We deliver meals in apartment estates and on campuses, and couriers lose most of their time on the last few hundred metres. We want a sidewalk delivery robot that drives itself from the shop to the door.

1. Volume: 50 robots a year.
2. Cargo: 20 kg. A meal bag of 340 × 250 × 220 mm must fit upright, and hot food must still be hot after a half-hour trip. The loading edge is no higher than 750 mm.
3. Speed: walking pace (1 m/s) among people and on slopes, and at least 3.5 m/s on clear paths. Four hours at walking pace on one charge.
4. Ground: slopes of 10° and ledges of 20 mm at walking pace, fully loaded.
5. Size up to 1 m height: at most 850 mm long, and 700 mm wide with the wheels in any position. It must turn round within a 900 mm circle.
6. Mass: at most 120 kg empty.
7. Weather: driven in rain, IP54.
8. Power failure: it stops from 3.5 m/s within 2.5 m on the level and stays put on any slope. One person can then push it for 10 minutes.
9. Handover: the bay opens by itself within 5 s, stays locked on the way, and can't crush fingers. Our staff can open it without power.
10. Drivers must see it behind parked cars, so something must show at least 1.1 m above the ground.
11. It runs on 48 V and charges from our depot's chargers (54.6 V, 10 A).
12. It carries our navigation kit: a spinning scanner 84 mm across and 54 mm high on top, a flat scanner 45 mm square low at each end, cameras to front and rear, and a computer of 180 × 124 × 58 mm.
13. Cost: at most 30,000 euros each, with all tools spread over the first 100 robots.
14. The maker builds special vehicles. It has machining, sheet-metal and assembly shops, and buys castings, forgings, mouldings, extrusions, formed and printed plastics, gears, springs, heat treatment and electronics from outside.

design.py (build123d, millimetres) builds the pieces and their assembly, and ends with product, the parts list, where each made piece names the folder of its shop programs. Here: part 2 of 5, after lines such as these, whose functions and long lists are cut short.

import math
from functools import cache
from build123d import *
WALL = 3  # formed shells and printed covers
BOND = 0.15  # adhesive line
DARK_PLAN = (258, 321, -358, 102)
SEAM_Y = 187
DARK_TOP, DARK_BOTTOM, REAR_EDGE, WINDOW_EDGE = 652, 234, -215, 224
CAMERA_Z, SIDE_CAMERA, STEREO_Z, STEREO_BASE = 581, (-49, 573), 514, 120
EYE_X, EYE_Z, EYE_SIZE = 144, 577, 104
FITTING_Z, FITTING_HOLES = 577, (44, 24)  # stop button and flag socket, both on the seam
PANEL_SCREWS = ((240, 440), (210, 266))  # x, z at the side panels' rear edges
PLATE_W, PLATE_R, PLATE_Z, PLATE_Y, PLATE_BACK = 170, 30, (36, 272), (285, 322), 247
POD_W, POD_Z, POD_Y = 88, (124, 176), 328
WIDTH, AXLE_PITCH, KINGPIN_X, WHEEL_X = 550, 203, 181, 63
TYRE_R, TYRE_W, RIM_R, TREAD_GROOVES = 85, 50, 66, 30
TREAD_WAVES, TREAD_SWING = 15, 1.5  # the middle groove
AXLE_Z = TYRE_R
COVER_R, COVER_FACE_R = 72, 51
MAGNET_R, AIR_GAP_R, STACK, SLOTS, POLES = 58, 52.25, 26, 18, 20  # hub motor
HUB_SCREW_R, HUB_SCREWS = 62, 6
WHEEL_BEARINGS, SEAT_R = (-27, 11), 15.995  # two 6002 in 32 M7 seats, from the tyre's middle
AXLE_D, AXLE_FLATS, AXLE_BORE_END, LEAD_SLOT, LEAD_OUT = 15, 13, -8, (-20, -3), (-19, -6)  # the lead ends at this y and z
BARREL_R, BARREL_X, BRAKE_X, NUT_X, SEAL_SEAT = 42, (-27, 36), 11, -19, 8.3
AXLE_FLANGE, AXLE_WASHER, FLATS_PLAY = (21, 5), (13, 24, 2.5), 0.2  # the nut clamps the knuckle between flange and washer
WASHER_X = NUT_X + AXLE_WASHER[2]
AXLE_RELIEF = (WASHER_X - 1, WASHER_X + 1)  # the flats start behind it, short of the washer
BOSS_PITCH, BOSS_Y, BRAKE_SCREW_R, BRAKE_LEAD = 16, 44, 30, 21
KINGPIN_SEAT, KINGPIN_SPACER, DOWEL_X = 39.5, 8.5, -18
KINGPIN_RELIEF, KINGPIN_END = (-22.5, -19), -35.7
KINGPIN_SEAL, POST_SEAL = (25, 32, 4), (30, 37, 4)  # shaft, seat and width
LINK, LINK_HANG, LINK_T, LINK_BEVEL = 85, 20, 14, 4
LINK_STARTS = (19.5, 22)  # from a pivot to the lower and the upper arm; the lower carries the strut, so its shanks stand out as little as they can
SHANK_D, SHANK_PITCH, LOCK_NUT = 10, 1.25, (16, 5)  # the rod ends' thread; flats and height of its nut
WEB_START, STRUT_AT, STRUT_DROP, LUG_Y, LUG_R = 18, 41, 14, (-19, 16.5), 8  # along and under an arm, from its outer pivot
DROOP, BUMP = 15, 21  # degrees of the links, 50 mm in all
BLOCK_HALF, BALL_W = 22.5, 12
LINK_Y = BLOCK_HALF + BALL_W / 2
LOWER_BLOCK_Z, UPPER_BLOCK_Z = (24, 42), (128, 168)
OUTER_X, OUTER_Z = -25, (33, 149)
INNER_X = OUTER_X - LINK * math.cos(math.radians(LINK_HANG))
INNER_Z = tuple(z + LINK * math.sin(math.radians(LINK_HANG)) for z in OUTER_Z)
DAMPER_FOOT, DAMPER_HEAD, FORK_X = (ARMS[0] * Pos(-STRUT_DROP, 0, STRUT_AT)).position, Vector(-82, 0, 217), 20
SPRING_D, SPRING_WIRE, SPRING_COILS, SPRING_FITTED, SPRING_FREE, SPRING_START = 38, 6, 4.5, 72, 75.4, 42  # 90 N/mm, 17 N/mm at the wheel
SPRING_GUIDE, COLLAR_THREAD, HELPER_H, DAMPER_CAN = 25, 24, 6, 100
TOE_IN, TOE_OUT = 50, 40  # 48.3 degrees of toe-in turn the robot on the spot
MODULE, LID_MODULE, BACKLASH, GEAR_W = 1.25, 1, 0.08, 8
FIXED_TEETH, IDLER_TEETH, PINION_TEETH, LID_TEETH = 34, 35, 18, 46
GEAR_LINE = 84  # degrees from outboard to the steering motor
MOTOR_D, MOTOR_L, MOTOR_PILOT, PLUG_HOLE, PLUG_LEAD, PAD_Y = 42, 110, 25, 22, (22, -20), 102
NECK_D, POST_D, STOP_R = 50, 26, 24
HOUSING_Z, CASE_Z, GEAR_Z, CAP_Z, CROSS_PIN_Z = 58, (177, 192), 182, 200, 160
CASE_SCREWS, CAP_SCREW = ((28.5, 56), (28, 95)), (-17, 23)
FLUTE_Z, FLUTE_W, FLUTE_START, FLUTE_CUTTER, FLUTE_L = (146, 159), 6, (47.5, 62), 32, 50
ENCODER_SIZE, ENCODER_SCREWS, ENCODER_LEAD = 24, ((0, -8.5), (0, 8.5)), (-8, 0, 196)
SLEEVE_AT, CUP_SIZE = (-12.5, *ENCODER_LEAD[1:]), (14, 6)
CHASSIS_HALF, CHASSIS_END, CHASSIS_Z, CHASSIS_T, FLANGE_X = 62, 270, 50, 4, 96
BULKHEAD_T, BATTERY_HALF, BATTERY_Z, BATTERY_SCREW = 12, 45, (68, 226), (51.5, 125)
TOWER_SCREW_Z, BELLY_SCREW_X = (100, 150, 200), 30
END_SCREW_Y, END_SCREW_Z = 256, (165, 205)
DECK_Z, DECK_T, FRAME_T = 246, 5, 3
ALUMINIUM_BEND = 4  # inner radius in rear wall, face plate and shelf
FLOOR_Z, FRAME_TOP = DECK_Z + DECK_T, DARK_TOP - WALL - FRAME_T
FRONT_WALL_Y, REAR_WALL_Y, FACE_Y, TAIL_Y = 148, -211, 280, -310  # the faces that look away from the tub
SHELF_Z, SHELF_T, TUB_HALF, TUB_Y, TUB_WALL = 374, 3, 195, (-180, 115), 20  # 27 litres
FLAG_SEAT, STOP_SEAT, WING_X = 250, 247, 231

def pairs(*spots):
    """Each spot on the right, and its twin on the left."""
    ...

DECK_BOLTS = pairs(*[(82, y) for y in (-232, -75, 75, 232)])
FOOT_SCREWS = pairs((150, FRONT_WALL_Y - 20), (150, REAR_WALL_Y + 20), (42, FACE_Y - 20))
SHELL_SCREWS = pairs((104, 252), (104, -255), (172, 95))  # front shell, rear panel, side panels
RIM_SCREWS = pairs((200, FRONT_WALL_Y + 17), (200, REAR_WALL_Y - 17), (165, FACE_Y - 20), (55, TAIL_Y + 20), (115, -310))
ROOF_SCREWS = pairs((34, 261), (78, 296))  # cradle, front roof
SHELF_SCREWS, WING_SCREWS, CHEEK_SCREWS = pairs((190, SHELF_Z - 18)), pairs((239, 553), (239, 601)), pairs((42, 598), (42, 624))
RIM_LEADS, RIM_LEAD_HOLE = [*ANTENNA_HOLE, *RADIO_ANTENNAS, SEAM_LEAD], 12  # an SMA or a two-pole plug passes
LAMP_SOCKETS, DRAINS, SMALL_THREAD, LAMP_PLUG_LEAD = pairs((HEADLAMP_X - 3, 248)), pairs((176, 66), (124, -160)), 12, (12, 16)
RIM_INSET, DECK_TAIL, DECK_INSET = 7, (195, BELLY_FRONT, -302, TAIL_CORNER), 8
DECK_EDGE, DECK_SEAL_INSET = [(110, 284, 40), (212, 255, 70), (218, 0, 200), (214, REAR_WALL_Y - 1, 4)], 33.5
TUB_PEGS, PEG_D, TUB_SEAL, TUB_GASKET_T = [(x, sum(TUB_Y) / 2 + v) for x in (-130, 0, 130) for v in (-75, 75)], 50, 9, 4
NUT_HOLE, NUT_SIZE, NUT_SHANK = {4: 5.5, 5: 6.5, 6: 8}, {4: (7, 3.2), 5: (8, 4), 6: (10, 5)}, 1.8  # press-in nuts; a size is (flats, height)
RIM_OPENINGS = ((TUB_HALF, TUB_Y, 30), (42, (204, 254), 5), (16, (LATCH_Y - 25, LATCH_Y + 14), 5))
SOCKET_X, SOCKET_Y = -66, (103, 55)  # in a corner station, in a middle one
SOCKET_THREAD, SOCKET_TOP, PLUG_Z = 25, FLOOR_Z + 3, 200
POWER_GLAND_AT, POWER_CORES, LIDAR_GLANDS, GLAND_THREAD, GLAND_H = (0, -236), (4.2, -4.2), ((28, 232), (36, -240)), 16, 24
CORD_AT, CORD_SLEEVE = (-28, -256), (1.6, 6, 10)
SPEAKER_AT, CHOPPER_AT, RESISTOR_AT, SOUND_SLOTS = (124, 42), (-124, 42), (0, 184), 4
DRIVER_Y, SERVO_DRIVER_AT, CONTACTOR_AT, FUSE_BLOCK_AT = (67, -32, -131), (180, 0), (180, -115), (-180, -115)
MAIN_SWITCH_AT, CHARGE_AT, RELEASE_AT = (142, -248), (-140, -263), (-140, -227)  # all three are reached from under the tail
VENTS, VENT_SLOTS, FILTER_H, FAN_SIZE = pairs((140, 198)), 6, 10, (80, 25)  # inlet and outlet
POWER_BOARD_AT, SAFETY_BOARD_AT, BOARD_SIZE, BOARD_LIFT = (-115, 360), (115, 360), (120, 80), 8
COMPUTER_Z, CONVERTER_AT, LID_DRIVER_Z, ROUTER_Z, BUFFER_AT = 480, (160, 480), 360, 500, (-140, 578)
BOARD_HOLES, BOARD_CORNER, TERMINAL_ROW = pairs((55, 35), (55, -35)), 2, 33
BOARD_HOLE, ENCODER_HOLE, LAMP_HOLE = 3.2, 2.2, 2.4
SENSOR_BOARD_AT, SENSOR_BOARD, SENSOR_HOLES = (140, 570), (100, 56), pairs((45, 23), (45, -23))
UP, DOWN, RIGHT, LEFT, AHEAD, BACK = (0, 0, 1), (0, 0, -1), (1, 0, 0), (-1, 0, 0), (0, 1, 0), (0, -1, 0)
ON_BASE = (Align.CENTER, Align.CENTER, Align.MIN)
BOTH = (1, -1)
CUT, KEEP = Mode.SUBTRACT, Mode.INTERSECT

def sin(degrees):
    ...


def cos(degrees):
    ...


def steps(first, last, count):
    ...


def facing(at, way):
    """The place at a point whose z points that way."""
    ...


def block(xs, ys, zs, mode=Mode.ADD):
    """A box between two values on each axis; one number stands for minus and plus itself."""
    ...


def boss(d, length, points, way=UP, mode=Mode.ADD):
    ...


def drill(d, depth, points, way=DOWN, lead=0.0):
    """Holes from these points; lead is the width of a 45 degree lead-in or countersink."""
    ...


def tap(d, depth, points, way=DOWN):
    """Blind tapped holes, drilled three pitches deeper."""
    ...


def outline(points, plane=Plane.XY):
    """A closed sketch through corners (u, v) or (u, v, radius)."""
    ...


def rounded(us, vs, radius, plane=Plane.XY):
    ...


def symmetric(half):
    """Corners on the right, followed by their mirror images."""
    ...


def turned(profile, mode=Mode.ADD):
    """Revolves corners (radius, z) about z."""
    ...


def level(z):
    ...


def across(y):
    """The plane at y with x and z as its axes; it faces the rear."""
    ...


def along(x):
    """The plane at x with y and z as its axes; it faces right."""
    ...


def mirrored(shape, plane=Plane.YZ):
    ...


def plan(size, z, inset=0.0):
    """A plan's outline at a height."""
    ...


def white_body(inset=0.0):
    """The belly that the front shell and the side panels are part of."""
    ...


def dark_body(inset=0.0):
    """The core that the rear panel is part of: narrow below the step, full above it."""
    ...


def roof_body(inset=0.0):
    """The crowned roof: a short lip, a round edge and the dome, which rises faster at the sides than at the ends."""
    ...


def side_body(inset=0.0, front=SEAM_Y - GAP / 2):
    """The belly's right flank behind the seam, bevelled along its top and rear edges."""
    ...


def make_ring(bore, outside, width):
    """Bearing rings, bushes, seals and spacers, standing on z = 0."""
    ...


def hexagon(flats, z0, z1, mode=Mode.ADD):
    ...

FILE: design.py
def make_gland(thread, lead, cores=(0,)):
    """Its seal is drawn shut on the leads; it is slit, so that they go through the body with their plugs or lugs on"""
    r = thread / 2
    with BuildPart() as gland:
        turned([(0, -8), (r, -8), (r, 7), (r + 2, 7), (r + 2, GLAND_H, 4), (0, GLAND_H)])
        for z0, z1 in ((0, 4), (8, 16)):
            hexagon(thread + 5, z0, z1)
        drill(thread - 5, 18, [(0, 0, -8)], UP)
        drill(lead, GLAND_H, [(x, 0, 0) for x in cores], UP)
    return gland.part


def make_rim_grommet():
    """Slit, so that it closes round a lead whose plug has passed the hole; it snaps in from under the top frame"""
    r, panel = RIM_LEAD_HOLE / 2 + 0.7, DARK_TOP - FRAME_TOP  # the hole squeezes it shut
    with BuildPart() as grommet:
        turned([(1.25, -2), (r + 2, -2), (r + 2, 0), (r, 0), (r, panel), (r + 0.3, panel), (r - 1.2, panel + 2), (1.25, panel + 2)])
    return grommet.part


def make_switch_grip(d, start, height):
    """The disc and wing by which a switch is turned."""
    with BuildPart() as grip:
        boss(d, 3, [(0, 0, start)])
        extrude(rounded(d / 2 - 1, d / 10, 1, level(start)), height, UP)
    return grip.part


def make_grommet(panel):
    """Its lip snaps under a 20 mm hole in a panel that stands on z = 0."""
    with BuildPart() as grommet:
        turned([(7.5, -2), (9.5, -2), (10.7, 0), (10, 0), (10, panel), (12.5, panel), (12.5, panel + 2, 0.8), (7.5, panel + 2)])
    return grommet.part


# ---------------------------------------------------------------- motor wheel: z points outboard from the tyre's middle
def tyre_profile(cut):
    half, shoulder = TYRE_W / 2, 69
    with BuildSketch(Plane.XZ) as profile:
        with BuildLine():
            crown = ThreePointArc((shoulder + 8 - cut, 2.5 - half + cut), (TYRE_R - cut, 0), (shoulder + 8 - cut, half - 2.5 - cut))
            Polyline(crown @ 1, (shoulder + 3, half - cut), (RIM_R, half - cut), (RIM_R, cut - half), (shoulder + 3, cut - half), crown @ 0)
        make_face()
        fillet(profile.vertices().group_by(Axis.X)[-1], 6 - cut)
    return profile.sketch


def make_tyre():
    with BuildPart() as groove:
        extrude(outline([(74, -13), (74, -10), (81, -2.5), (84.7, 8), (84.8, 3), (82, -5)], level(3.5)), 30, UP)
        revolve(tyre_profile(1.6), Axis.Z, mode=CUT)
    with BuildPart() as wave:
        vee = [(TYRE_R - 1.2, -0.5), (TYRE_R + 1, -1.7), (TYRE_R + 1, 1.7), (TYRE_R - 1.2, 0.5)]
        loft([Rot(0, 0, a / TREAD_WAVES) * Pos(0, 0, TREAD_SWING * cos(a)) * outline(vee, Plane.XZ) for a in steps(0, 360, 9)])
    with BuildPart() as tyre:
        revolve(tyre_profile(0), Axis.Z)
        with PolarLocations(0, TREAD_WAVES, 3):
            add(wave.part, mode=CUT)
        drill(2 * RIM_R + 4.4, 4, [(0, 0, TYRE_W / 2)])  # rebates for the rim's flanges
        drill(2 * RIM_R + 4.4, 5, [(0, 0, -TYRE_W / 2)], UP)
        with PolarLocations(0, TREAD_GROOVES, 3):
            add(groove.part, mode=CUT)
        with PolarLocations(0, TREAD_GROOVES, 3 + 180 / TREAD_GROOVES):
            add(groove.part.mirror(Plane.XY), mode=CUT)
    return tyre.part


def hub_screw_spots(z):
    return [(HUB_SCREW_R * cos(a), HUB_SCREW_R * sin(a), z) for a in range(0, 360, 360 // HUB_SCREWS)]


def make_hub():
    """The rim and the motor's outboard wall, with the seat of a 6002 bearing"""
    outside = [(RIM_R - 0.5, -20), (RIM_R, -19.5), (RIM_R, 21), (RIM_R + 2, 21), (RIM_R + 2, 24), (20, 24), (20, 26.5), (0, 26.5)]
    inside = [(0, 24), (13.5, 24), (13.5, 20.2), (SEAT_R, 20.2), (SEAT_R, 11.5), (16.5, 11), (21, 11), (21, 19), (55, 19), (55, 14), (MAGNET_R, 14), (MAGNET_R, -19.5), (MAGNET_R + 0.5, -20)]
    with BuildPart() as hub:
        turned(outside + inside)
        tap(4, 9, hub_screw_spots(-20), UP)
    return hub.part


def make_side_cover():
    """Closes the motor; carries a 6002 bearing, the 50 mm seal land and the flats that drive the brake"""
    outside = [(12, -42), (12.5, -41.5), (12.5, -34.5), (24, -34.5), (25, -33.5), (25, -24), (RIM_R + 2, -24), (RIM_R + 2, -20), (MAGNET_R - 0.02, -20), (MAGNET_R - 0.02, -18.5), (MAGNET_R - 0.5, -18)]
    inside = [(16.5, -18), (SEAT_R, -18.5), (SEAT_R, -27), (13.5, -27), (13.5, -28), (9.5, -28), (9.5, -42)]
    with BuildPart() as cover:
        turned(outside + inside)
        for side in BOTH:
            block((side * 11, side * 14), 10, (-42, -36), CUT)
        drill(4.5, 4, hub_screw_spots(-24), UP)
    return cover.part


def make_wheel_cover():
    top = WIDTH / 2 - KINGPIN_X - WHEEL_X
    with BuildPart() as cover:
        with BuildSketch(Plane.XZ):
            with BuildLine():
                dome = TangentArc((0, top), (COVER_FACE_R, top - 1), tangent=(1, 0))
                rim = [(58, 27.4), (68, 27), (68, 26.5), (69, 26.5), (69, 27), (COVER_R - 0.8, 26.8), (COVER_R, 25.2), (64, 25.2), (64, 24), (56, 24)]
                Polyline(dome @ 1, *rim, (50, 27.6), (23, 28.2), (23, 24.5), (20.2, 24.5), (20.2, 28.3), (0, 28.5), dome @ 0)
            make_face()
        revolve(axis=Axis.Z)
    return cover.part


def make_axle():
    """Hollow and fixed: M12 x 1 for the nut, flats in the knuckle, a flange, seats of two 6002, a DIN 6885 key and a DIN 471 groove"""
    nut, shoulder, r = NUT_X - WHEEL_X, BRAKE_X - WHEEL_X, AXLE_D / 2
    (thread, shank), rim, back = (x - WHEEL_X for x in AXLE_RELIEF), AXLE_FLANGE[0] / 2, shoulder + AXLE_FLANGE[1]
    inboard = [(3.5, nut - 8), (5.4, nut - 8), (6, nut - 7.4), (6, thread), (5.25, thread), (5.25, shank), (r - 0.5, shank), (r - 0.02, shank + 0.5), (r - 0.02, shoulder)]
    collar = [(rim, shoulder), (rim, back), (9, back), (9, WHEEL_BEARINGS[0])]
    outboard = [(r, WHEEL_BEARINGS[0]), (r, 20), (7.15, 20), (7.15, 21.1), (r, 21.1), (r, 22.5), (r - 0.5, 23), (0, 23), (0, AXLE_BORE_END + 1.3), (3.5, AXLE_BORE_END)]
    with BuildPart() as axle:
        turned(inboard + collar + outboard)
        for side in BOTH:
            block(10, (side * (AXLE_FLATS - FLATS_PLAY) / 2, side * 10), (nut, shoulder), CUT)
        with BuildSketch(across(0)):
            with Locations((0, sum(LEAD_SLOT) / 2)):
                SlotOverall(LEAD_SLOT[1] - LEAD_SLOT[0], 7, rotation=90)  # the lead sweeps out here in one wide bend
        extrude(amount=r, mode=CUT)
        with BuildSketch(across(r - 3)):
            with Locations((0, 2)):
                SlotOverall(12, 5, rotation=90)
        extrude(amount=-4, mode=CUT)
    return axle.part


def make_axle_key():
    with BuildPart() as key:
        with BuildSketch(across(AXLE_D / 2 - 3)):
            with Locations((0, 2)):
                SlotOverall(12, 5, rotation=90)
        extrude(amount=-5)
    return key.part


def make_stator():
    with BuildPart() as stator:
        turned([(7.51, -18), (10, -18), (10, -17), (13, -17), (13, -3), (28, -3), (28, -STACK / 2), (33, -STACK / 2), (33, STACK / 2), (28, STACK / 2), (28, 3), (13, 3), (13, 10), (10, 10), (10, 11), (7.51, 11)])
        with PolarLocations(0, SLOTS):
            block((32, 50), 3, STACK / 2)
            block((49.5, AIR_GAP_R - 0.8), 7.5, STACK / 2)
        block(2.5, (0, 9.8), 20, CUT)
        block(3.5, (-14, 0), LEAD_SLOT, CUT)
    return stator.part


def make_winding():
    with BuildPart() as winding:
        with PolarLocations(0, SLOTS):
            add(extrude(rounded(5.6, STACK / 2 + 3, 2.8, along(34)), 15.5, RIGHT, mode=Mode.PRIVATE))
            block((32, 50), 3, STACK / 2, CUT)
        turned([(35, 14), (38, 14), (38, 17), (35, 17)])  # the ring that links the coils
    return winding.part


def make_magnet_ring():
    with BuildPart() as ring:
        turned([(55, -14), (MAGNET_R - 0.03, -14), (MAGNET_R - 0.03, 14), (55, 14)])
        with PolarLocations(0, POLES):
            block((AIR_GAP_R + 0.25, 55.2), 7, STACK / 2)
    return ring.part


def make_hall_board():
    """Three Hall sensors, the encoder's reader and the terminals of the lead, on the stator's web."""
    with BuildPart() as board:
        block(10, (-26, LEAD_OUT[0]), (-14.5, -3))
    return board.part


def make_brake_body():
    with BuildPart() as brake:
        turned([(13.5, 0), (34.8, 0), (34.8, 16.5), (13.5, 16.5), (13.5, 14.6), (25.5, 14.6), (25.5, 10.9), (13.5, 10.9)])
        spots = [(0, side * BRAKE_SCREW_R, 16.5) for side in BOTH]
        drill(4.5, 17, spots)
        drill(7.5, 4, spots)
    return brake.part


def make_brake_disc():
    with BuildPart() as disc:
        with BuildSketch(level(11)):
            Circle(25)
            RectangleRounded(22.1, 25.1, 5, mode=CUT)
        extrude(amount=3.5)
    return disc.part


# ---------------------------------------------------------------- knuckle, blocks and suspension, in a wheel station's axes
def boss_spots(y, z=0):
    return [(i * BOSS_PITCH / 2, y, z + k * BOSS_PITCH / 2) for i in BOTH for k in BOTH]


def make_knuckle():
    """The barrel behind the wheel; its origin is where the kingpin crosses the axle."""
    inner, outer = BARREL_X
    with BuildPart() as knuckle:
        boss(2 * BARREL_R, outer - inner, [(inner, 0, 0)], RIGHT)
        chamfer(knuckle.edges().sort_by(Axis.X)[0], 3)
        for side in BOTH:
            extrude(outline([(side * 33, -25.5), (side * (BARREL_R + 0.5), -16), (side * (BARREL_R + 0.5), 16), (side * 33, 25.5)], along(0)), 14, both=True)
            for x, y, z in boss_spots(side * BOSS_Y):
                extrude(rounded((x - 5.5, x + 5.5), (z - 5.5, z + 5.5), 3, across(y)), 2, (0, -side, 0))
            tap(5, 9, boss_spots(side * BOSS_Y), (0, -side, 0))
            inward = (0, 0, -side)  # kingpin seats
            drill(26, 3, [(0, 0, side * (KINGPIN_SEAT + 3))], inward)
            drill(20, 3, [(0, 0, side * KINGPIN_SEAT)], inward, 0.3)
            tap(12, 18, [(0, 0, side * (KINGPIN_SEAT - 3))], inward)
            drill(6, 9, [(DOWEL_X, 0, side * BARREL_R)], inward)
        drill(72, SEAL_SEAT, [(outer, 0, 0)], LEFT, 0.5)  # shaft seal 50 x 72 x 8
        drill(70, outer - BRAKE_X, [(outer, 0, 0)], LEFT)
        tap(4, 9, [(BRAKE_X, side * BRAKE_SCREW_R, 0) for side in BOTH], LEFT)
        drill(5, 40, [(inner, BRAKE_LEAD, 0)], RIGHT)
        drill(28, WASHER_X - inner, [(inner, 0, 0)], RIGHT)
        extrude(rounded(AXLE_FLATS / 2, AXLE_D / 2, 3.5, along(0)), 30, both=True, mode=CUT)
    return knuckle.part


def make_kingpin():
    """Its origin is the face that clamps the bearing's inner ring; M12"""
    thread, shank = KINGPIN_RELIEF
    with BuildPart() as pin:
        turned([(0, 2), (12.5, 2), (12.5, 0), (9.995, 0), (9.995, shank + 0.5), (9.5, shank), (4.75, shank), (4.75, thread), (6, thread), (6, KINGPIN_END + 1.2), (4.8, KINGPIN_END), (0, KINGPIN_END)])
        hexagon(17, 2, 6)
    return pin.part


def make_kingpin_spacer():
    return make_ring(20.1, 25, KINGPIN_SPACER)


KINGPIN_BEARING_Z = (AXLE_Z - KINGPIN_SEAT - KINGPIN_SPACER - 8, AXLE_Z + KINGPIN_SEAT + KINGPIN_SPACER)


def pivot_block(upper, steered):
    """The block between an arm's outer rod ends. A steered one holds a crossed roller bearing 20 x 36 x 8; a middle one is dowelled to its knuckle."""
    (low, high), pivot, seat = (LOWER_BLOCK_Z, UPPER_BLOCK_Z)[upper], OUTER_Z[upper], KINGPIN_BEARING_Z[upper]
    half = [(BLOCK_HALF, BLOCK_HALF, 5), (OUTER_X - 9, BLOCK_HALF, 3)]
    with BuildPart() as body:
        extrude(outline(half + [(x, -y, r) for x, y, r in half[::-1]], level(low)), high - low, UP)
        for side in BOTH:
            face, inward = side * BLOCK_HALF, (0, -side, 0)
            tap(8, 15.5, [(OUTER_X, face, pivot)], inward)
            extrude(rounded((-10, 10), (pivot - 6, pivot + 5), 2.5, across(face)), 1.5, inward, mode=CUT)
            if upper:
                drill(5, 4, [(14, face, z) for z in (low + 6, high - 6)], inward)
        if steered:
            drill(30, high - low, [(0, 0, high)], DOWN, 0.5)
            drill(36, seat + 8 - low, [(0, 0, low)], UP, 0.5)
            drill(38, 1.6, [(0, 0, seat)])  # DIN 472 groove
            if upper:
                drill(6, 2 * BLOCK_HALF, [(0, BLOCK_HALF, CROSS_PIN_Z)], BACK)
                drill(6, 10, [(-STOP_R, 0, high)], DOWN, 0.3)
            else:
                drill(*KINGPIN_SEAL[1:], [(0, 0, high)], DOWN, 0.3)
        else:
            drill(20, high - low, [(0, 0, high)])
            drill(26, high - seat - 8, [(0, 0, high)], DOWN, 0.3)
            drill(26, seat - low, [(0, 0, low)], UP, 0.3)
            drill(6, 8, [(DOWEL_X, 0, low if upper else high)], UP if upper else DOWN)
    return body.part


def make_lower_block():
    return pivot_block(False, True)


def make_upper_block():
    return pivot_block(True, True)


def make_middle_lower_block():
    return pivot_block(False, False)


def make_middle_upper_block():
    return pivot_block(True, False)


WALL_X = CHASSIS_HALF - KINGPIN_X


def make_tower():
    """Carries the inner ends of both arms and the damper's head."""
    corners = [(0, 53), (22, 53, 7), (22, 70, 6), (10, 86, 10), (10, 157, 10), (46, 208, 10), (46, 227, 9), (0, 227)]
    with BuildPart() as tower:
        extrude(outline([(WALL_X + x, *rest) for x, *rest in corners], across(0)), BLOCK_HALF, both=True)
        block((WALL_X + FORK_X, 0), 10.5, (0, 300), CUT)
        drill(11, FORK_X, [(WALL_X + 8, 0, z) for z in TOWER_SCREW_Z], RIGHT)
        drill(8.2, 2 * BLOCK_HALF, [(INNER_X, BLOCK_HALF, z) for z in INNER_Z], BACK)
        head = [DAMPER_HEAD + (0, BLOCK_HALF, 0)]
        drill(6, 2 * BLOCK_HALF, head, BACK)
        drill(8, BLOCK_HALF, head, BACK)
        drill(13.5, 3, head, BACK)
        drill(6.6, 8, [(WALL_X, 0, z) for z in TOWER_SCREW_Z], RIGHT)
    return tower.part


def arm_plate(leg, gap, start, radius):
    """Two legs, tapped through for the rod ends, and the web that makes them one rigid arm; the strut stands in the gap.

    The origin lies on the outer pivot, z runs to the inner pivot and x points up."""
    side, end = LINK_Y + LINK_T / 2, LINK - leg
    half = [(12, WEB_START, 5), (18, leg, 5), (side, leg), (side, end), (gap, end), (gap, start, radius)]
    extrude(outline(symmetric(half), along(0)), LINK_T / 2, both=True)
    for up, way in pairs((1, 1), (1, -1)):
        x, y = up * LINK_T / 2, way * side
        extrude(outline([(x, y), (x - up * LINK_BEVEL, y), (x, y - way * LINK_BEVEL)]), LINK, UP, mode=CUT)
    drill(SHANK_D, LINK, [(0, way * LINK_Y, 0) for way in BOTH], UP)


def make_upper_arm():
    with BuildPart() as arm:
        arm_plate(LINK_STARTS[1], LINK_Y - LINK_T / 2, 24.5, 20)
    return arm.part


def make_lower_arm():
    """The strut stands between two lugs under it"""
    low, (outer, inner) = -STRUT_DROP - LUG_R, (STRUT_AT - way * LUG_R for way in BOTH)
    with BuildPart() as arm:
        extrude(outline([(0, outer), (low, outer, 7), (low, inner, 7), (0, inner)], across(LUG_Y[0])), LUG_Y[1] - LUG_Y[0], AHEAD)
        block(30, 8, (0, LINK), CUT)
        arm_plate(LINK_STARTS[0], 8, outer - 4.5, 4.5)
        foot = [(-STRUT_DROP, 20, STRUT_AT)]
        drill(6, 40, foot, BACK)
        drill(8, 20, foot, BACK)
    return arm.part


def make_rod_end():
    with BuildPart() as body:
        Cylinder(12, 9, rotation=(90, 0, 0))
        fillet(body.edges().filter_by(GeomType.CIRCLE), 1.35)
        turned([(0, -10), (4.7, -10), (4.7, -13), (SHANK_D / 2, -14), (SHANK_D / 2, -41), (SHANK_D / 2 - 1, -42), (0, -42)])
        for side in BOTH:
            drill(18.32, 0.45, [(0, side * 4.5, 0)], (0, -side, 0))
        Sphere(7.97, mode=CUT)
    return body.part


def make_rod_end_ball():
    with BuildPart() as ball:
        Sphere(7.94)
        block(9, BALL_W / 2, 9, KEEP)
        drill(8, BALL_W, [(0, BALL_W / 2, 0)], BACK)
    return ball.part


def damper_length(swing=0.0):
    """From eye to eye, with the arms swung up by so many degrees."""
    pivot = Vector(INNER_X, 0, INNER_Z[0])
    foot = pivot + (DAMPER_FOOT - pivot).rotate(Axis.Y, -swing)
    return (DAMPER_HEAD - foot).length


def make_damper_body():
    """Its origin is the lower eye as drawn, and z runs up to its own eye."""
    top, seat, guide = damper_length(), SPRING_START + SPRING_FITTED + HELPER_H, SPRING_GUIDE / 2
    end = top - DAMPER_CAN
    with BuildPart() as body:
        turned([(4.03, end), (10, end), (10, seat - 20), (guide, seat - 18), (guide, seat), (19, seat), (19, seat + 5), (10, seat + 5), (10, top - 14), (5, top - 11), (5, top - 5), (0, top - 5), (0, top - 30), (8, top - 30), (8, end + 10), (4.03, end + 10)])
        boss(16, 20.6, [(0, 10.3, top)], BACK)
        drill(8.02, 21, [(0, 10.5, top)], BACK)
    return body.part


COLLAR_RUN = (SPRING_START - 10, SPRING_START + 8)


def make_damper_rod():
    low, high = COLLAR_RUN
    piston, buffer = damper_length(-DROOP) - DAMPER_CAN + 10, damper_length(BUMP) - DAMPER_CAN
    with BuildPart() as rod:
        turned([(0, 5), (5, 5), (5, low), (COLLAR_THREAD / 2, low), (COLLAR_THREAD / 2, high), (8, high), (8, buffer), (4, buffer), (4, piston), (7.97, piston), (7.97, piston + 8), (0, piston + 8)])
        boss(16, 15.6, [(0, 7.8, 0)], BACK)
        drill(8.02, 16, [(0, 8, 0)], BACK)
    return rod.part


def make_preload_collar():
    """M24 x 1.5, which passes over the damper's eye; its origin is the face that the spring stands on."""
    bore, rim = COLLAR_THREAD / 2, SPRING_D / 2
    with BuildPart() as collar:
        turned([(bore, -7), (rim - 0.5, -7), (rim, -6.5), (rim, 0), (bore, 0)])
    return collar.part


def make_spring():
    """The room that the coils take."""
    return make_ring(SPRING_D - 2 * SPRING_WIRE, SPRING_D, SPRING_FITTED)


def make_helper_spring():
    """Lies closed under the robot's weight, and opens in the last of the droop to keep the coil seated"""
    return make_ring(SPRING_GUIDE + 0.4, SPRING_D, HELPER_H)


# ---------------------------------------------------------------- steering drive; hand 1 has its motor toward the station's +y
IDLER_R = MODULE * (FIXED_TEETH + IDLER_TEETH) / 2
MOTOR_R = IDLER_R + MODULE * (IDLER_TEETH + PINION_TEETH) / 2
IDLER_AT, MOTOR_AT = (Vector(r * cos(GEAR_LINE), r * sin(GEAR_LINE)) for r in (IDLER_R, MOTOR_R))
MOTOR_SCREWS = [Vector(16 * cos(a), 16 * sin(a)) for a in (45, 135, 225, 315)]
CASE_FLOOR, NECK_Z = GEAR_Z - 0.5, UPPER_BLOCK_Z[1] + 1
HUB_FILLET = 0.8


def involute_teeth(teeth, module=MODULE):
    """A spur gear's outline with a tooth on +x."""
    pitch = module * teeth / 2
    base, root, tip = pitch * cos(20), pitch - 1.25 * module, pitch + module
    roll = lambda r: math.degrees(math.tan(a := math.acos(min(base / r, 1))) - a)
    half = lambda r: 90 / teeth - math.degrees(BACKLASH / 2 / pitch) + roll(pitch) - roll(r)
    spot = lambda r, angle: (r * cos(angle), r * sin(angle))
    flank = (max(base, root), pitch, tip)
    edges = []
    for middle in steps(0, 360, teeth + 1)[:-1]:
        for side in BOTH:
            edges.append(Edge.make_three_point_arc(*[spot(r, middle + side * half(r)) for r in flank]))
            if base > root:
                edges.append(Edge.make_line(spot(root, middle + side * half(root)), spot(base, middle + side * half(base))))
        edges.append(Edge.make_line(spot(tip, middle - half(tip)), spot(tip, middle + half(tip))))
        edges.append(Edge.make_line(spot(root, middle + half(root)), spot(root, middle + 360 / teeth - half(root))))
    return Face(Wire(edges))


def meshed(angle, teeth, line, other):
    """How far a gear is turned to mesh with one at this angle, whose centre it sees back along line."""
    return line + 180 + 180 / other + (line - angle) * teeth / other


def make_gear_post():
    """Pinned in the upper block; it carries the fixed gear, and the angle magnet, which so keeps its zero when the gear slips"""
    foot, seat = CROSS_PIN_Z - GEAR_Z - 8, POST_D / 2
    with BuildPart() as post:
        turned([(0, foot), (14.5, foot), (14.985, foot + 0.5), (14.985, 0), (seat, 0), (seat, GEAR_W - 0.5), (seat - 0.5, GEAR_W), (0, GEAR_W)])
        drill(6, 30, [(0, 15, CROSS_PIN_Z - GEAR_Z)], BACK)
        drill(*CUP_SIZE, [(0, 0, GEAR_W)])
    return post.part


def make_fixed_gear():
    with BuildPart() as gear:
        extrude(involute_teeth(FIXED_TEETH), GEAR_W, UP)
        drill(POST_D + 2, GEAR_W, [(0, 0, 0)], UP, 0.3)
    return gear.part


def make_magnet_cup():
    """Keeps the angle magnet's field out of the steel gear"""
    d, height = CUP_SIZE
    with BuildPart() as cup:
        boss(d - 0.06, height, [(0, 0, 0)])
        drill(6.1, 3, [(0, 0, height)])
    return cup.part


def make_idler():
    with BuildPart() as gear:
        extrude(involute_teeth(IDLER_TEETH), GEAR_W, UP)
        turned([(0, -0.4), (8, -0.4), (9, 0), (9, GEAR_W), (8, GEAR_W, HUB_FILLET), (8, 9.8), (0, 9.8)])
        drill(10, 11, [(0, 0, 9.8)], DOWN, 0.3)
    return gear.part


PINION_JOURNAL, PINION_BORE = 11.96, 8.1  # the gap in the bore takes retaining compound


def pinion(module, hub):
    """For an 8 mm shaft with a 7 mm flat; in a steering drive its journal takes the tooth force off the motor"""
    with BuildPart() as gear:
        extrude(involute_teeth(PINION_TEETH, module), GEAR_W, UP)
        turned([(0, 0), (7.25, 0), *hub, (PINION_JOURNAL / 2, 9.8), (PINION_JOURNAL / 2, 14.1), (5.6, 14.5), (0, 14.5)])
        with BuildSketch():
            Circle(PINION_BORE / 2)
            with Locations((PINION_BORE / 2 + 1, 0)):
                Rectangle(4, 8, mode=CUT)
        extrude(amount=15, mode=CUT)
    return gear.part


def make_pinion():
    neck = PINION_JOURNAL / 2 + 0.1  # the journal is ground down from it
    return pinion(MODULE, [(7.25, GEAR_W), (neck, GEAR_W, HUB_FILLET), (neck, 9.8)])


def make_lid_pinion():
    return pinion(LID_MODULE, [(7.25, 9.8)])


def steering_outline(z, cap):
    """The motor tower from above, with or without the round cap over the kingpin."""
    rounds = [(MOTOR_AT, MOTOR_D / 2 + 4), ((30, BOSS_Y + 3), 3), (CASE_SCREWS[1], 5), ((0, 0), 25.5) if cap else ((13, BOSS_Y + 3), 3)]
    rounds = sorted(((Vector(c), r) for c, r in rounds), key=lambda e: math.atan2(e[0].Y - 60, e[0].X - 20))
    touch = []
    for (a, ra), (b, rb) in zip(rounds, rounds[1:] + rounds[:1]):
        out = (b - a).normalized().rotate(Axis.Z, -math.degrees(math.acos((ra - rb) / (b - a).length)))
        touch.append((a + out * ra, b + out * rb))
    with BuildSketch(level(z)) as sketch:
        with BuildLine():
            for (start, end), (after, _) in zip(touch, touch[1:] + touch[:1]):
                Line(start, end)
                TangentArc(end, after, tangent=end - start)
        make_face()
    return sketch.sketch

@cache
def make_steering_housing_a():
    with BuildPart() as housing:
        extrude(steering_outline(HOUSING_Z, False), CASE_Z[0] - HOUSING_Z, UP)
        extrude(outline([(-15, BOSS_Y, 2), (33, BOSS_Y, 3), (33, PAD_Y, 5), (-15, PAD_Y, 2)], level(AXLE_Z - 16)), 32, UP)
        drill(MOTOR_D + 1, CASE_Z[0] - HOUSING_Z - 4, [MOTOR_AT + (0, 0, CASE_Z[0])], DOWN, 0.5)
        drill(PLUG_HOLE, 5, [MOTOR_AT + (0, 0, HOUSING_Z)], UP)  # the motor is plugged in from below
        drill(5.5, 5, boss_spots(BOSS_Y, AXLE_Z), AHEAD)
        drill(10, PAD_Y - BOSS_Y, boss_spots(BOSS_Y + 3, AXLE_Z), AHEAD)  # the screws go in before the motor
        tap(4, 8, [(x, y, CASE_Z[0]) for x, y in CASE_SCREWS])
        with BuildSketch(*[level(z) for z in FLUTE_Z]):
            SlotCenterPoint(Vector(FLUTE_START) + (0, FLUTE_L / 2), FLUTE_START, FLUTE_CUTTER)
        extrude(amount=FLUTE_W, mode=CUT)
    return housing.part


@cache
def make_gear_case_a():
    low, high = CASE_Z
    with BuildPart() as case:
        extrude(steering_outline(low, True), high - low, UP)
        boss(NECK_D, low - NECK_Z, [(0, 0, low)], DOWN)
        spare = math.degrees(0.5 / STOP_R)
        with BuildSketch(level(low)):
            with BuildLine(mode=Mode.PRIVATE):
                swing = CenterArc((0, 0), STOP_R, 180 - TOE_OUT + spare, TOE_OUT + TOE_IN - 2 * spare)
            SlotArc(swing, 7)  # its ends meet the stop pin
        extrude(amount=NECK_Z - low, mode=CUT)
        for centre, d in ((Vector(), MODULE * (FIXED_TEETH + 2) + 1), (IDLER_AT, MODULE * (IDLER_TEETH + 2) + 1), (MOTOR_AT, MOTOR_D)):
            drill(d, high - CASE_FLOOR, [centre + (0, 0, high)])
        drill(34, 20, [(0, 0, CASE_FLOOR)], DOWN, 0.3)
        drill(*POST_SEAL[1:], [(0, 0, NECK_Z)], UP, 0.3)
        drill(8, 3.8, [IDLER_AT + (0, 0, CASE_FLOOR)], DOWN, 0.3)
        drill(10, 6, [MOTOR_AT + (0, 0, CASE_FLOOR)])
        drill(MOTOR_PILOT + 0.05, 2.2, [MOTOR_AT + (0, 0, low)], UP)  # the gear motor's centring boss
        drill(4.5, 6, [MOTOR_AT + p + (0, 0, CASE_FLOOR) for p in MOTOR_SCREWS], DOWN, 2.23)
        drill(4.5, high - low, [(x, y, high) for x, y in CASE_SCREWS])
        tap(4, 8, [(*CAP_SCREW, high)])
    return case.part


@cache
def make_gear_cover_a():
    low = CASE_Z[1]
    with BuildPart() as cover:
        extrude(steering_outline(low, True), CAP_Z - low, UP)
        spots = [(x, y, CAP_Z) for x, y in (*CASE_SCREWS, CAP_SCREW)]
        drill(4.5, 8, spots, DOWN, 0)
        drill(7.4, 4.2, spots)
        drill(8, 5.2, [IDLER_AT + (0, 0, low)], UP, 0.3)
        drill(14, 5.6, [MOTOR_AT + (0, 0, low)], UP, 0.3)
        extrude(rounded(ENCODER_SIZE / 2 + 1.5, ENCODER_SIZE / 2 + 1.5, 3.5, level(low)), 2, UP, mode=CUT)
        tap(2, 3.5, [(x, y, low + 2) for x, y in ENCODER_SCREWS], UP)
        drill(7, 6.8, [(*ENCODER_LEAD[:2], low)], UP)
        drill(5, 20, [ENCODER_LEAD], LEFT)
    return cover.part


def make_steering_housing_b():
    return mirrored(make_steering_housing_a(), Plane.XZ)


def make_gear_case_b():
    return mirrored(make_gear_case_a(), Plane.XZ)


def make_gear_cover_b():
    return mirrored(make_gear_cover_a(), Plane.XZ)


def make_access_seal():
    """Covers the housing's four screw holes"""
    with BuildPart() as seal:
        extrude(rounded(14, 14, 2), 2, UP)
    return seal.part


def make_steering_motor():
    """Gearbox, motor and brake in line, with an M16 socket in the tail."""
    r, pilot = MOTOR_D / 2, MOTOR_PILOT / 2
    with BuildPart() as motor:
        turned([(4.05, 2), (pilot, 2), (pilot, 0), (r, 0), (r, -48), (r - 0.4, -48.5), (r, -49), (r, 1 - MOTOR_L), (r - 1, -MOTOR_L), (8, -MOTOR_L), (8, -MOTOR_L - 9), (0, -MOTOR_L - 9), (0, -7), (4.05, -7)])
        drill(4, 8, MOTOR_SCREWS)
    return motor.part


def make_steering_plug():
    """An angled plug with a clamp nut for its lead, which leaves inboard; its origin is the motor's tail."""
    reach, z = PLUG_LEAD
    with BuildPart() as plug:
        turned([(8, -1), (10, -1), (10, -14), (8, -14), (8, z - 7, 3), (0, z - 7), (0, -9), (8, -9)])
        boss(10, reach, [(0, 0, z)], LEFT)
        boss(13, 8, [(-reach, 0, z)], RIGHT)
    return plug.part


def make_motor_shaft(inside, outside, flat):
    with BuildPart() as shaft:
        boss(8, inside + outside, [(0, 0, -inside)])
        block((3, 5), 5, (outside - flat, outside), CUT)
    return shaft.part


def circuit_board(size, thickness, hole, holes):
    with BuildPart() as board:
        extrude(rounded(size[0] / 2, size[1] / 2, BOARD_CORNER), thickness, UP)
        drill(hole, thickness, [(x, y, 0) for x, y in holes], UP)
    return board.part


def make_encoder_board():
    return circuit_board((ENCODER_SIZE, ENCODER_SIZE), 1, ENCODER_HOLE, ENCODER_SCREWS)


# ---------------------------------------------------------------- chassis and body frame: steel is bent at a radius of one thickness, aluminium wider
def flange(start, end, onward, toward, thickness, reach, radius=None):
    """A square bend off the edge from start to end, which lies on the sheet's outer face; reach is measured from that face."""
    t, r, plane = thickness, radius or thickness, Plane(start, x_dir=onward, z_dir=Vector(onward).cross(Vector(toward)))
    section = outline([(-1, 0), (r + t, 0, r + t), (r + t, reach), (r, reach), (r, t, r), (-1, t)], plane)
    run = Vector(end) - Vector(start)
    extrude(section, run.length, run.normalized())


AXLES = (AXLE_PITCH, 0, -AXLE_PITCH)


def make_chassis_wall():
    """The right wall; the left one is the same piece turned round."""
    inner, top = CHASSIS_HALF - CHASSIS_T, DECK_Z - 2 * CHASSIS_T
    with BuildPart() as wall:
        block((inner, CHASSIS_HALF), CHASSIS_END, (CHASSIS_Z + CHASSIS_T, top))
        flange((inner, -PLATE_BACK + 2, top), (inner, PLATE_BACK - 2, top), UP, RIGHT, CHASSIS_T, FLANGE_X - inner)
        drill(6.6, CHASSIS_T, [(inner, y, z) for y in AXLES for z in TOWER_SCREW_Z], RIGHT)
        drill(5.5, CHASSIS_T, [(inner, end * END_SCREW_Y, z) for end in BOTH for z in END_SCREW_Z], RIGHT)
        drill(NUT_HOLE[6], CHASSIS_T, [(x, y, DECK_Z) for x, y in DECK_BOLTS if x > 0])
    return wall.part


def make_chassis_bulkhead():
    """A frame at each axle that the battery slides through"""
    half, low = CHASSIS_HALF - CHASSIS_T, CHASSIS_Z + CHASSIS_T
    with BuildPart() as frame:
        extrude(rounded(half, (low, DECK_Z), 2, across(0)), BULKHEAD_T / 2, both=True)
        extrude(rounded(BATTERY_HALF, BATTERY_Z, 4, across(0)), BULKHEAD_T, both=True, mode=CUT)
        drill(6, 2 * half, [(half, 0, z) for z in TOWER_SCREW_Z], LEFT)
        drill(6, 20, pairs((BELLY_SCREW_X, 0, low)), UP)
        drill(5, BULKHEAD_T, pairs((BATTERY_SCREW[0], BULKHEAD_T / 2, BATTERY_SCREW[1])), BACK)
    return frame.part


def make_belly_plate():
    with BuildPart() as plate:
        extrude(rounded(CHASSIS_HALF, CHASSIS_END, 2, level(CHASSIS_Z)), CHASSIS_T, UP)
        drill(6.6, CHASSIS_T, pairs(*[(BELLY_SCREW_X, y, CHASSIS_Z) for y in AXLES]), UP)
    return plate.part


def make_end_wall():
    half, low, high = CHASSIS_HALF - CHASSIS_T, CHASSIS_Z + CHASSIS_T + 0.5, BATTERY_Z[1]
    with BuildPart() as wall:
        block(half - 2 * FRAME_T, (CHASSIS_END - FRAME_T, CHASSIS_END), (low, high))
        for side in BOTH:
            x = side * (half - 2 * FRAME_T)
            flange((x, CHASSIS_END, low), (x, CHASSIS_END, high), (side, 0, 0), BACK, FRAME_T, 24)
        drill(NUT_HOLE[5], 2 * half, [(half, END_SCREW_Y, z) for z in END_SCREW_Z], LEFT)
        drill(20, FRAME_T, [(0, CHASSIS_END, POD_Z[0] + 12)], BACK)
    return wall.part


# Wheel stations: name, side, y and the hand of the steering drive (0: none)
STATIONS = (("front right", 1, AXLE_PITCH, -1), ("front left", -1, AXLE_PITCH, 1), ("rear right", 1, -AXLE_PITCH, 1), ("rear left", -1, -AXLE_PITCH, -1), ("middle right", 1, 0, 0), ("middle left", -1, 0, 0))
ALL, CORNERS, MIDDLES, HAND_A, HAND_B = range(6), range(4), (4, 5), (1, 2), (0, 3)


def station(k):
    _, side, y, _ = STATIONS[k]
    return Location((side * KINGPIN_X, y, 0), (0, 0, 90 - 90 * side))


def socket_spot(k):
    """Where a station's leads pass the deck, in its own axes."""
    _, side, _, hand = STATIONS[k]
    return Vector(SOCKET_X, hand * SOCKET_Y[0] if hand else -side * SOCKET_Y[1], DECK_Z)


def about(centre, *offsets):
    return [(centre[0] + u, centre[1] + v) for u, v in offsets]


DRIVER_EARS, SERVO_DRIVER_EARS, CONTACTOR_EARS = ((-70, -40), (70, 40)), ((0, -41), (0, 41)), ((0, -34), (0, 34))
FUSE_BLOCK_EARS, MAIN_SWITCH_EARS, FAN_HOLES = ((0, -56), (0, 56)), ((0, -27), (0, 27)), pairs((35.75, 35.75), (35.75, -35.75))
CONVERTER_EARS, COMPUTER_EARS, ROUTER_EARS, SPEAKER_EARS = ((0, -42), (0, 42)), pairs((96, 45), (96, -45)), ((-55, 0), (55, 0)), ((0, -31), (0, 31))
CHOPPER_EARS, RESISTOR_EARS, BUFFER_EARS = ((0, -31), (0, 31)), pairs((80, 0)), pairs((55, 0))
DECK_UNIT_SCREWS = [p for y in DRIVER_Y for p in about((0, y), *DRIVER_EARS)] + pairs(*about(SERVO_DRIVER_AT, *SERVO_DRIVER_EARS)) + about(CONTACTOR_AT, *CONTACTOR_EARS)
DECK_UNIT_SCREWS += about(FUSE_BLOCK_AT, *FUSE_BLOCK_EARS) + about(MAIN_SWITCH_AT, *MAIN_SWITCH_EARS)
DECK_UNIT_SCREWS += about(SPEAKER_AT, *SPEAKER_EARS) + about(CHOPPER_AT, *CHOPPER_EARS) + about(RESISTOR_AT, *RESISTOR_EARS)
WALL_UNIT_SCREWS = about((0, COMPUTER_Z), *COMPUTER_EARS) + pairs(*about(CONVERTER_AT, *CONVERTER_EARS)) + about((0, LID_DRIVER_Z), *SERVO_DRIVER_EARS) + about(BUFFER_AT, *BUFFER_EARS)
ROUTER_SCREWS = about((0, ROUTER_Z), *ROUTER_EARS)
BOARD_SCREWS = about(POWER_BOARD_AT, *BOARD_HOLES) + about(SAFETY_BOARD_AT, *BOARD_HOLES) + about(SENSOR_BOARD_AT, *SENSOR_HOLES)
FISHEYE_EARS, SMALL_CAMERA_EARS, STEREO_EARS, EYE_EARS = ((0, -15), (0, 15)), ((0, -10), (0, 10)), ((-40, 0), (40, 0)), ((0, -44), (0, 44))
FACE_UNITS = (((0, CAMERA_Z), FISHEYE_EARS), (SIDE_CAMERA, SMALL_CAMERA_EARS), ((0, STEREO_Z), STEREO_EARS), ((EYE_X, EYE_Z), EYE_EARS), ((-EYE_X, EYE_Z), EYE_EARS))
FACE_SCREWS = [p for centre, ears in FACE_UNITS for p in about(centre, *ears)]
LATCH_SCREWS, HALL_AT = ((38, 568), (38, 624)), (-21, 629)
CLAW_BLOCK_X, CLAW_BLOCK_SCREWS, HORN_SCREWS, CLAW_EYE, CLAW_BORE = (-35, -5), ((-27, 592), (-27, 612)), pairs((7, 0)), (19, -5), 6.05


def make_deck():
    with BuildPart() as deck:
        extrude(Face(plan(DECK_TAIL, DECK_Z, DECK_INSET)), DECK_T, UP)
        block(300, (REAR_WALL_Y, 400), (200, 300), CUT)
        extrude(outline(symmetric(DECK_EDGE), level(DECK_Z)), DECK_T, UP)
        sockets = [tuple((station(k) * Pos(socket_spot(k))).position)[:2] for k in ALL] + [CHARGE_AT, RELEASE_AT, POWER_GLAND_AT]
        fittings = (SOCKET_THREAD, sockets), (GLAND_THREAD, LIDAR_GLANDS), (SMALL_THREAD, LAMP_SOCKETS + DRAINS), (32, [MAIN_SWITCH_AT]), (CORD_SLEEVE[1], [CORD_AT])
        for d, spots in ((6.6, DECK_BOLTS), (5, FOOT_SCREWS), (5.5, SHELL_SCREWS), (4, DECK_UNIT_SCREWS), *fittings):
            drill(d, DECK_T, [(x, y, FLOOR_Z) for x, y in spots])
        with BuildSketch(level(DECK_Z)):
            with Locations(*VENTS), GridLocations(12, 0, VENT_SLOTS, 1):
                SlotOverall(56, 7, rotation=90)
            with Locations(SPEAKER_AT), GridLocations(10, 0, SOUND_SLOTS, 1):
                SlotOverall(28, 5, rotation=90)
        extrude(amount=DECK_T, mode=CUT)
        drill(4, DECK_T, [(x, y, FLOOR_Z) for vent in VENTS for x, y in about(vent, *FAN_HOLES)])
    return deck.part


def cross_wall(y, out, head_tabs, foot_half, corners, radius=FRAME_T):
    """An upright plate whose face at y looks out; its foot turns in and its head tabs (x0, x1, way) carry the top frame."""
    low, high, back = FLOOR_Z + FRAME_T + radius, FRAME_TOP - FRAME_T - radius, y - out * FRAME_T
    extrude(outline(symmetric([(corners[0][0], low), *corners, (corners[-1][0], high)]), across(y)), FRAME_T, (0, -out, 0))
    flange((-foot_half, y, low), (foot_half, y, low), DOWN, (0, -out, 0), FRAME_T, 30, radius)
    for x0, x1, way in head_tabs:
        face = back if way == out else y
        flange((x0, face, high), (x1, face, high), UP, (0, way, 0), FRAME_T, 30, radius)
    drill(5.8, FRAME_T, [(x, v, FLOOR_Z) for x, v in FOOT_SCREWS if abs(v - y) < 25], UP)
    drill(NUT_HOLE[5], FRAME_T, [(x, v, FRAME_TOP) for x, v in RIM_SCREWS if abs(v - y) < 25])


def pierce(y, *holes):
    """Holes (diameter, spots) through an upright plate."""
    for d, spots in holes:
        drill(d, 2 * FRAME_T, [(x, y + FRAME_T, z) for x, z in spots], BACK)


def cable_windows(y):
    for side in BOTH:
        extrude(rounded((side * 40, side * 150), (272, 312), 12, across(y)), FRAME_T, both=True, mode=CUT)


CROSS_WALL = [(222, 275), (248, 380), (248, 610), (238, 622)]


def make_front_wall():
    with BuildPart() as wall:
        cross_wall(FRONT_WALL_Y, 1, [(-225, 225, 1)], 190, CROSS_WALL)
        pierce(FRONT_WALL_Y, (5.5, SHELF_SCREWS + WING_SCREWS), (NUT_HOLE[5], CHEEK_SCREWS), (NUT_HOLE[4], WALL_UNIT_SCREWS), (3, BOARD_SCREWS))
        cable_windows(FRONT_WALL_Y)
    return wall.part


def make_rear_wall():
    with BuildPart() as wall:
        cross_wall(REAR_WALL_Y, -1, [(-225, 225, -1)], 190, CROSS_WALL, ALUMINIUM_BEND)
        pierce(REAR_WALL_Y, (5.5, SHELF_SCREWS), (NUT_HOLE[4], pairs(*PANEL_SCREWS) + ROUTER_SCREWS))
        cable_windows(REAR_WALL_Y)
    return wall.part


def make_face_plate():
    with BuildPart() as plate:
        cross_wall(FACE_Y, 1, [(-190, -120, -1), (120, 190, -1)], 60, [(70, 440, 20), (198, 510, 10)], ALUMINIUM_BEND)
        pierce(FACE_Y, (3.4, FACE_SCREWS), (10, [centre for centre, _ in FACE_UNITS]))
    return plate.part


def make_tail_plate():
    high = FRAME_TOP - 2 * FRAME_T
    with BuildPart() as plate:
        extrude(outline(symmetric([(80, 550, 8), (80, high)]), across(TAIL_Y)), FRAME_T, AHEAD)
        for side in BOTH:
            flange((side * 30, TAIL_Y, high), (side * 80, TAIL_Y, high), UP, AHEAD, FRAME_T, 30)
        drill(NUT_HOLE[5], FRAME_T, [(x, y, FRAME_TOP) for x, y in RIM_SCREWS[6:8]])
        pierce(TAIL_Y, (3.4, [*about((0, CAMERA_Z), *FISHEYE_EARS), HALL_AT]), (10, [(0, CAMERA_Z)]), (NUT_HOLE[4], LATCH_SCREWS), (4.5, CLAW_BLOCK_SCREWS))
    return plate.part


def make_shelf():
    t, r, half = SHELF_T, ALUMINIUM_BEND, 205
    ends = (FRONT_WALL_Y - FRAME_T - t - r, REAR_WALL_Y + FRAME_T + t + r)
    with BuildPart() as shelf:
        block(half, ends, (SHELF_Z - t, SHELF_Z))
        for y, way in zip(ends, (AHEAD, BACK)):
            flange((-half, y, SHELF_Z), (half, y, SHELF_Z), way, DOWN, t, 28, r)
        drill(NUT_HOLE[5], 400, [(x, FRONT_WALL_Y, z) for x, z in SHELF_SCREWS], BACK)
        drill(PEG_D + 0.4, t, [(x, y, SHELF_Z) for x, y in TUB_PEGS])
    return shelf.part


def round_bay(grow, z=0):
    """The mouth of the cargo bay, so much larger all round."""
    return rounded(TUB_HALF + grow, (TUB_Y[0] - grow, TUB_Y[1] + grow), 30 + grow, level(z))


def make_top_frame():
    with BuildPart() as frame:
        extrude(Face(plan(DARK_PLAN, FRAME_TOP, RIM_INSET)), FRAME_T, UP)
        extrude(round_bay(TUB_SEAL + 2, FRAME_TOP), FRAME_T, UP, mode=CUT)
        for xs, ys, radius in RIM_OPENINGS[1:]:
            extrude(rounded(xs, ys, radius, level(FRAME_TOP)), FRAME_T, UP, mode=CUT)
        for d, spots in ((6, ROOF_SCREWS), (5.5, RIM_SCREWS), (RIM_LEAD_HOLE, RIM_LEADS)):
            drill(d, FRAME_T, [(x, y, FRAME_TOP) for x, y in spots], UP)
    return frame.part


def make_tub():
    """The insulated cargo bay; its pegs stand in the shelf and the top frame holds it down"""
    depth = FRAME_TOP - SHELF_Z
    with BuildPart() as room:
        extrude(round_bay(0, FRAME_TOP), -(depth - TUB_WALL), taper=1.5)
        fillet(room.edges().group_by(Axis.Z)[0], 10)
    with BuildPart() as tub:
        extrude(round_bay(TUB_WALL, FRAME_TOP), -depth, taper=1.5)
        fillet(tub.edges().group_by(Axis.Z)[0], 20)
        add(room.part, mode=CUT)
        with Locations(*[facing((x, y, SHELF_Z), DOWN) for x, y in TUB_PEGS]):
            Cone(PEG_D / 2, PEG_D / 2 - 0.5, 10, align=ON_BASE)
        fillet(tub.edges().group_by(Axis.Z)[0], 3)
    return tub.part


def make_tub_gasket():
    """Squeezed by a quarter between the tub's rim and the upper rim"""
    with BuildPart() as gasket:
        for grow, mode in ((TUB_SEAL, Mode.ADD), (1, CUT)):
            extrude(round_bay(grow), TUB_GASKET_T, UP, mode=mode)
    return gasket.part


def make_front_cleat():
    with BuildPart() as cleat:
        block(114, (242, 330), (FLOOR_Z, FLOOR_Z + 20))
        block(94, (200, FACE_Y + 12), (200, 300), CUT)
        add(white_body(WALL + BOND), mode=KEEP)
        drill(6, 11, [(x, y, FLOOR_Z) for x, y in SHELL_SCREWS[:2]], UP)
    return cleat.part


def make_rear_foot_cleat():
    with BuildPart() as cleat:
        block(114, (-330, -245), (FLOOR_Z, FLOOR_Z + 20))
        block(94, (-290, -200), (200, 300), CUT)
        add(dark_body(WALL + BOND), mode=KEEP)
        drill(6, 11, [(x, y, FLOOR_Z) for x, y in SHELL_SCREWS[2:4]], UP)
    return cleat.part


def make_rear_head_cleat():
    with BuildPart() as cleat:
        block(125, (-370, -300), (FRAME_TOP - 20, FRAME_TOP))
        block(105, (-338, -200), (600, 700), CUT)
        add(dark_body(WALL + BOND), mode=KEEP)
        drill(6, 11, [(x, y, FRAME_TOP) for x, y in RIM_SCREWS[8:]])
    return cleat.part


@cache
def make_right_rib():
    x, y = SHELL_SCREWS[4]
    with BuildPart() as rib:
        extrude(outline([(x - 9, FLOOR_Z), (280, FLOOR_Z), (280, 570), (256, 570), (240, 380, 300), (216, FLOOR_Z + 14, 20), (x - 9, FLOOR_Z + 14)], across(y)), 8, both=True)
        add(white_body(WALL + BOND), mode=KEEP)
        drill(6, 11, [(x, y, FLOOR_Z)], UP)
    return rib.part


def make_left_rib():
    return mirrored(make_right_rib())


POST_GRIP = 34


@cache
def corner_post(k):
    x, z = PANEL_SCREWS[k]
    with BuildPart() as post:
        boss(13, 70, [(x, REAR_WALL_Y, z)], BACK)
        block((x - 4, x + 6), (REAR_WALL_Y - POST_GRIP, -290), (z - 14, z + 9))
        add(side_body(WALL + BOND), mode=KEEP)
        drill(4.5, 70, [(x, REAR_WALL_Y, z)], BACK)
        drill(7.6, 70, [(x, REAR_WALL_Y - POST_GRIP, z)], BACK)
    return post.part


def make_upper_right_post():
    return corner_post(0)


def make_lower_right_post():
    return corner_post(1)


def make_upper_left_post():
    return mirrored(corner_post(0))


def make_lower_left_post():
    return mirrored(corner_post(1))


def wing_block(side):
    """Backs the seam, holds the front shell to the front wall and carries the fitting on the seam."""
    block((side * WING_X, side * 280), (FRONT_WALL_Y, WINDOW_EDGE - 4), (FITTING_Z - 32, FITTING_Z + 32))
    add(white_body(WALL + BOND), mode=KEEP)
    drill(6, 11, [(x, FRONT_WALL_Y, z) for x, z in WING_SCREWS if x * side > 0], AHEAD)


def make_stop_block():
    with BuildPart() as wing:
        wing_block(1)
        for d, start, depth in ((34, WING_X, STOP_SEAT - WING_X - 3), (22.3, WING_X, 30), (44, STOP_SEAT, 30)):
            drill(d, depth, [(start, SEAM_Y, FITTING_Z)], RIGHT)
    return wing.part


def make_flag_block():
    with BuildPart() as seat:
        boss(22.5, 30, [(-FLAG_SEAT, SEAM_Y, FITTING_Z)], LEFT)
        block((-FLAG_SEAT, -FLAG_SEAT - 7), (SEAM_Y + 8.25, SEAM_Y + 12), (500, 700), CUT)
    with BuildPart() as wing:
        wing_block(-1)
        add(seat.part, mode=CUT)
        drill(5.5, 30, [(-WING_X, SEAM_Y, FITTING_Z + 3)], LEFT)
        drill(4, 30, [(-WING_X, SEAM_Y, FITTING_Z - 6)], LEFT)
    return wing.part


def make_roof_cleat():
    with BuildPart() as cleat:
        block(90, (286, 306), (DARK_TOP, 720))
        add(roof_body(WALL + BOND), mode=KEEP)
        extrude(rounded(66, (600, 680), 10, across(280)), 30, AHEAD, mode=CUT)
        drill(6, 11, [(x, y, DARK_TOP) for x, y in ROOF_SCREWS[2:]], UP)
    return cleat.part
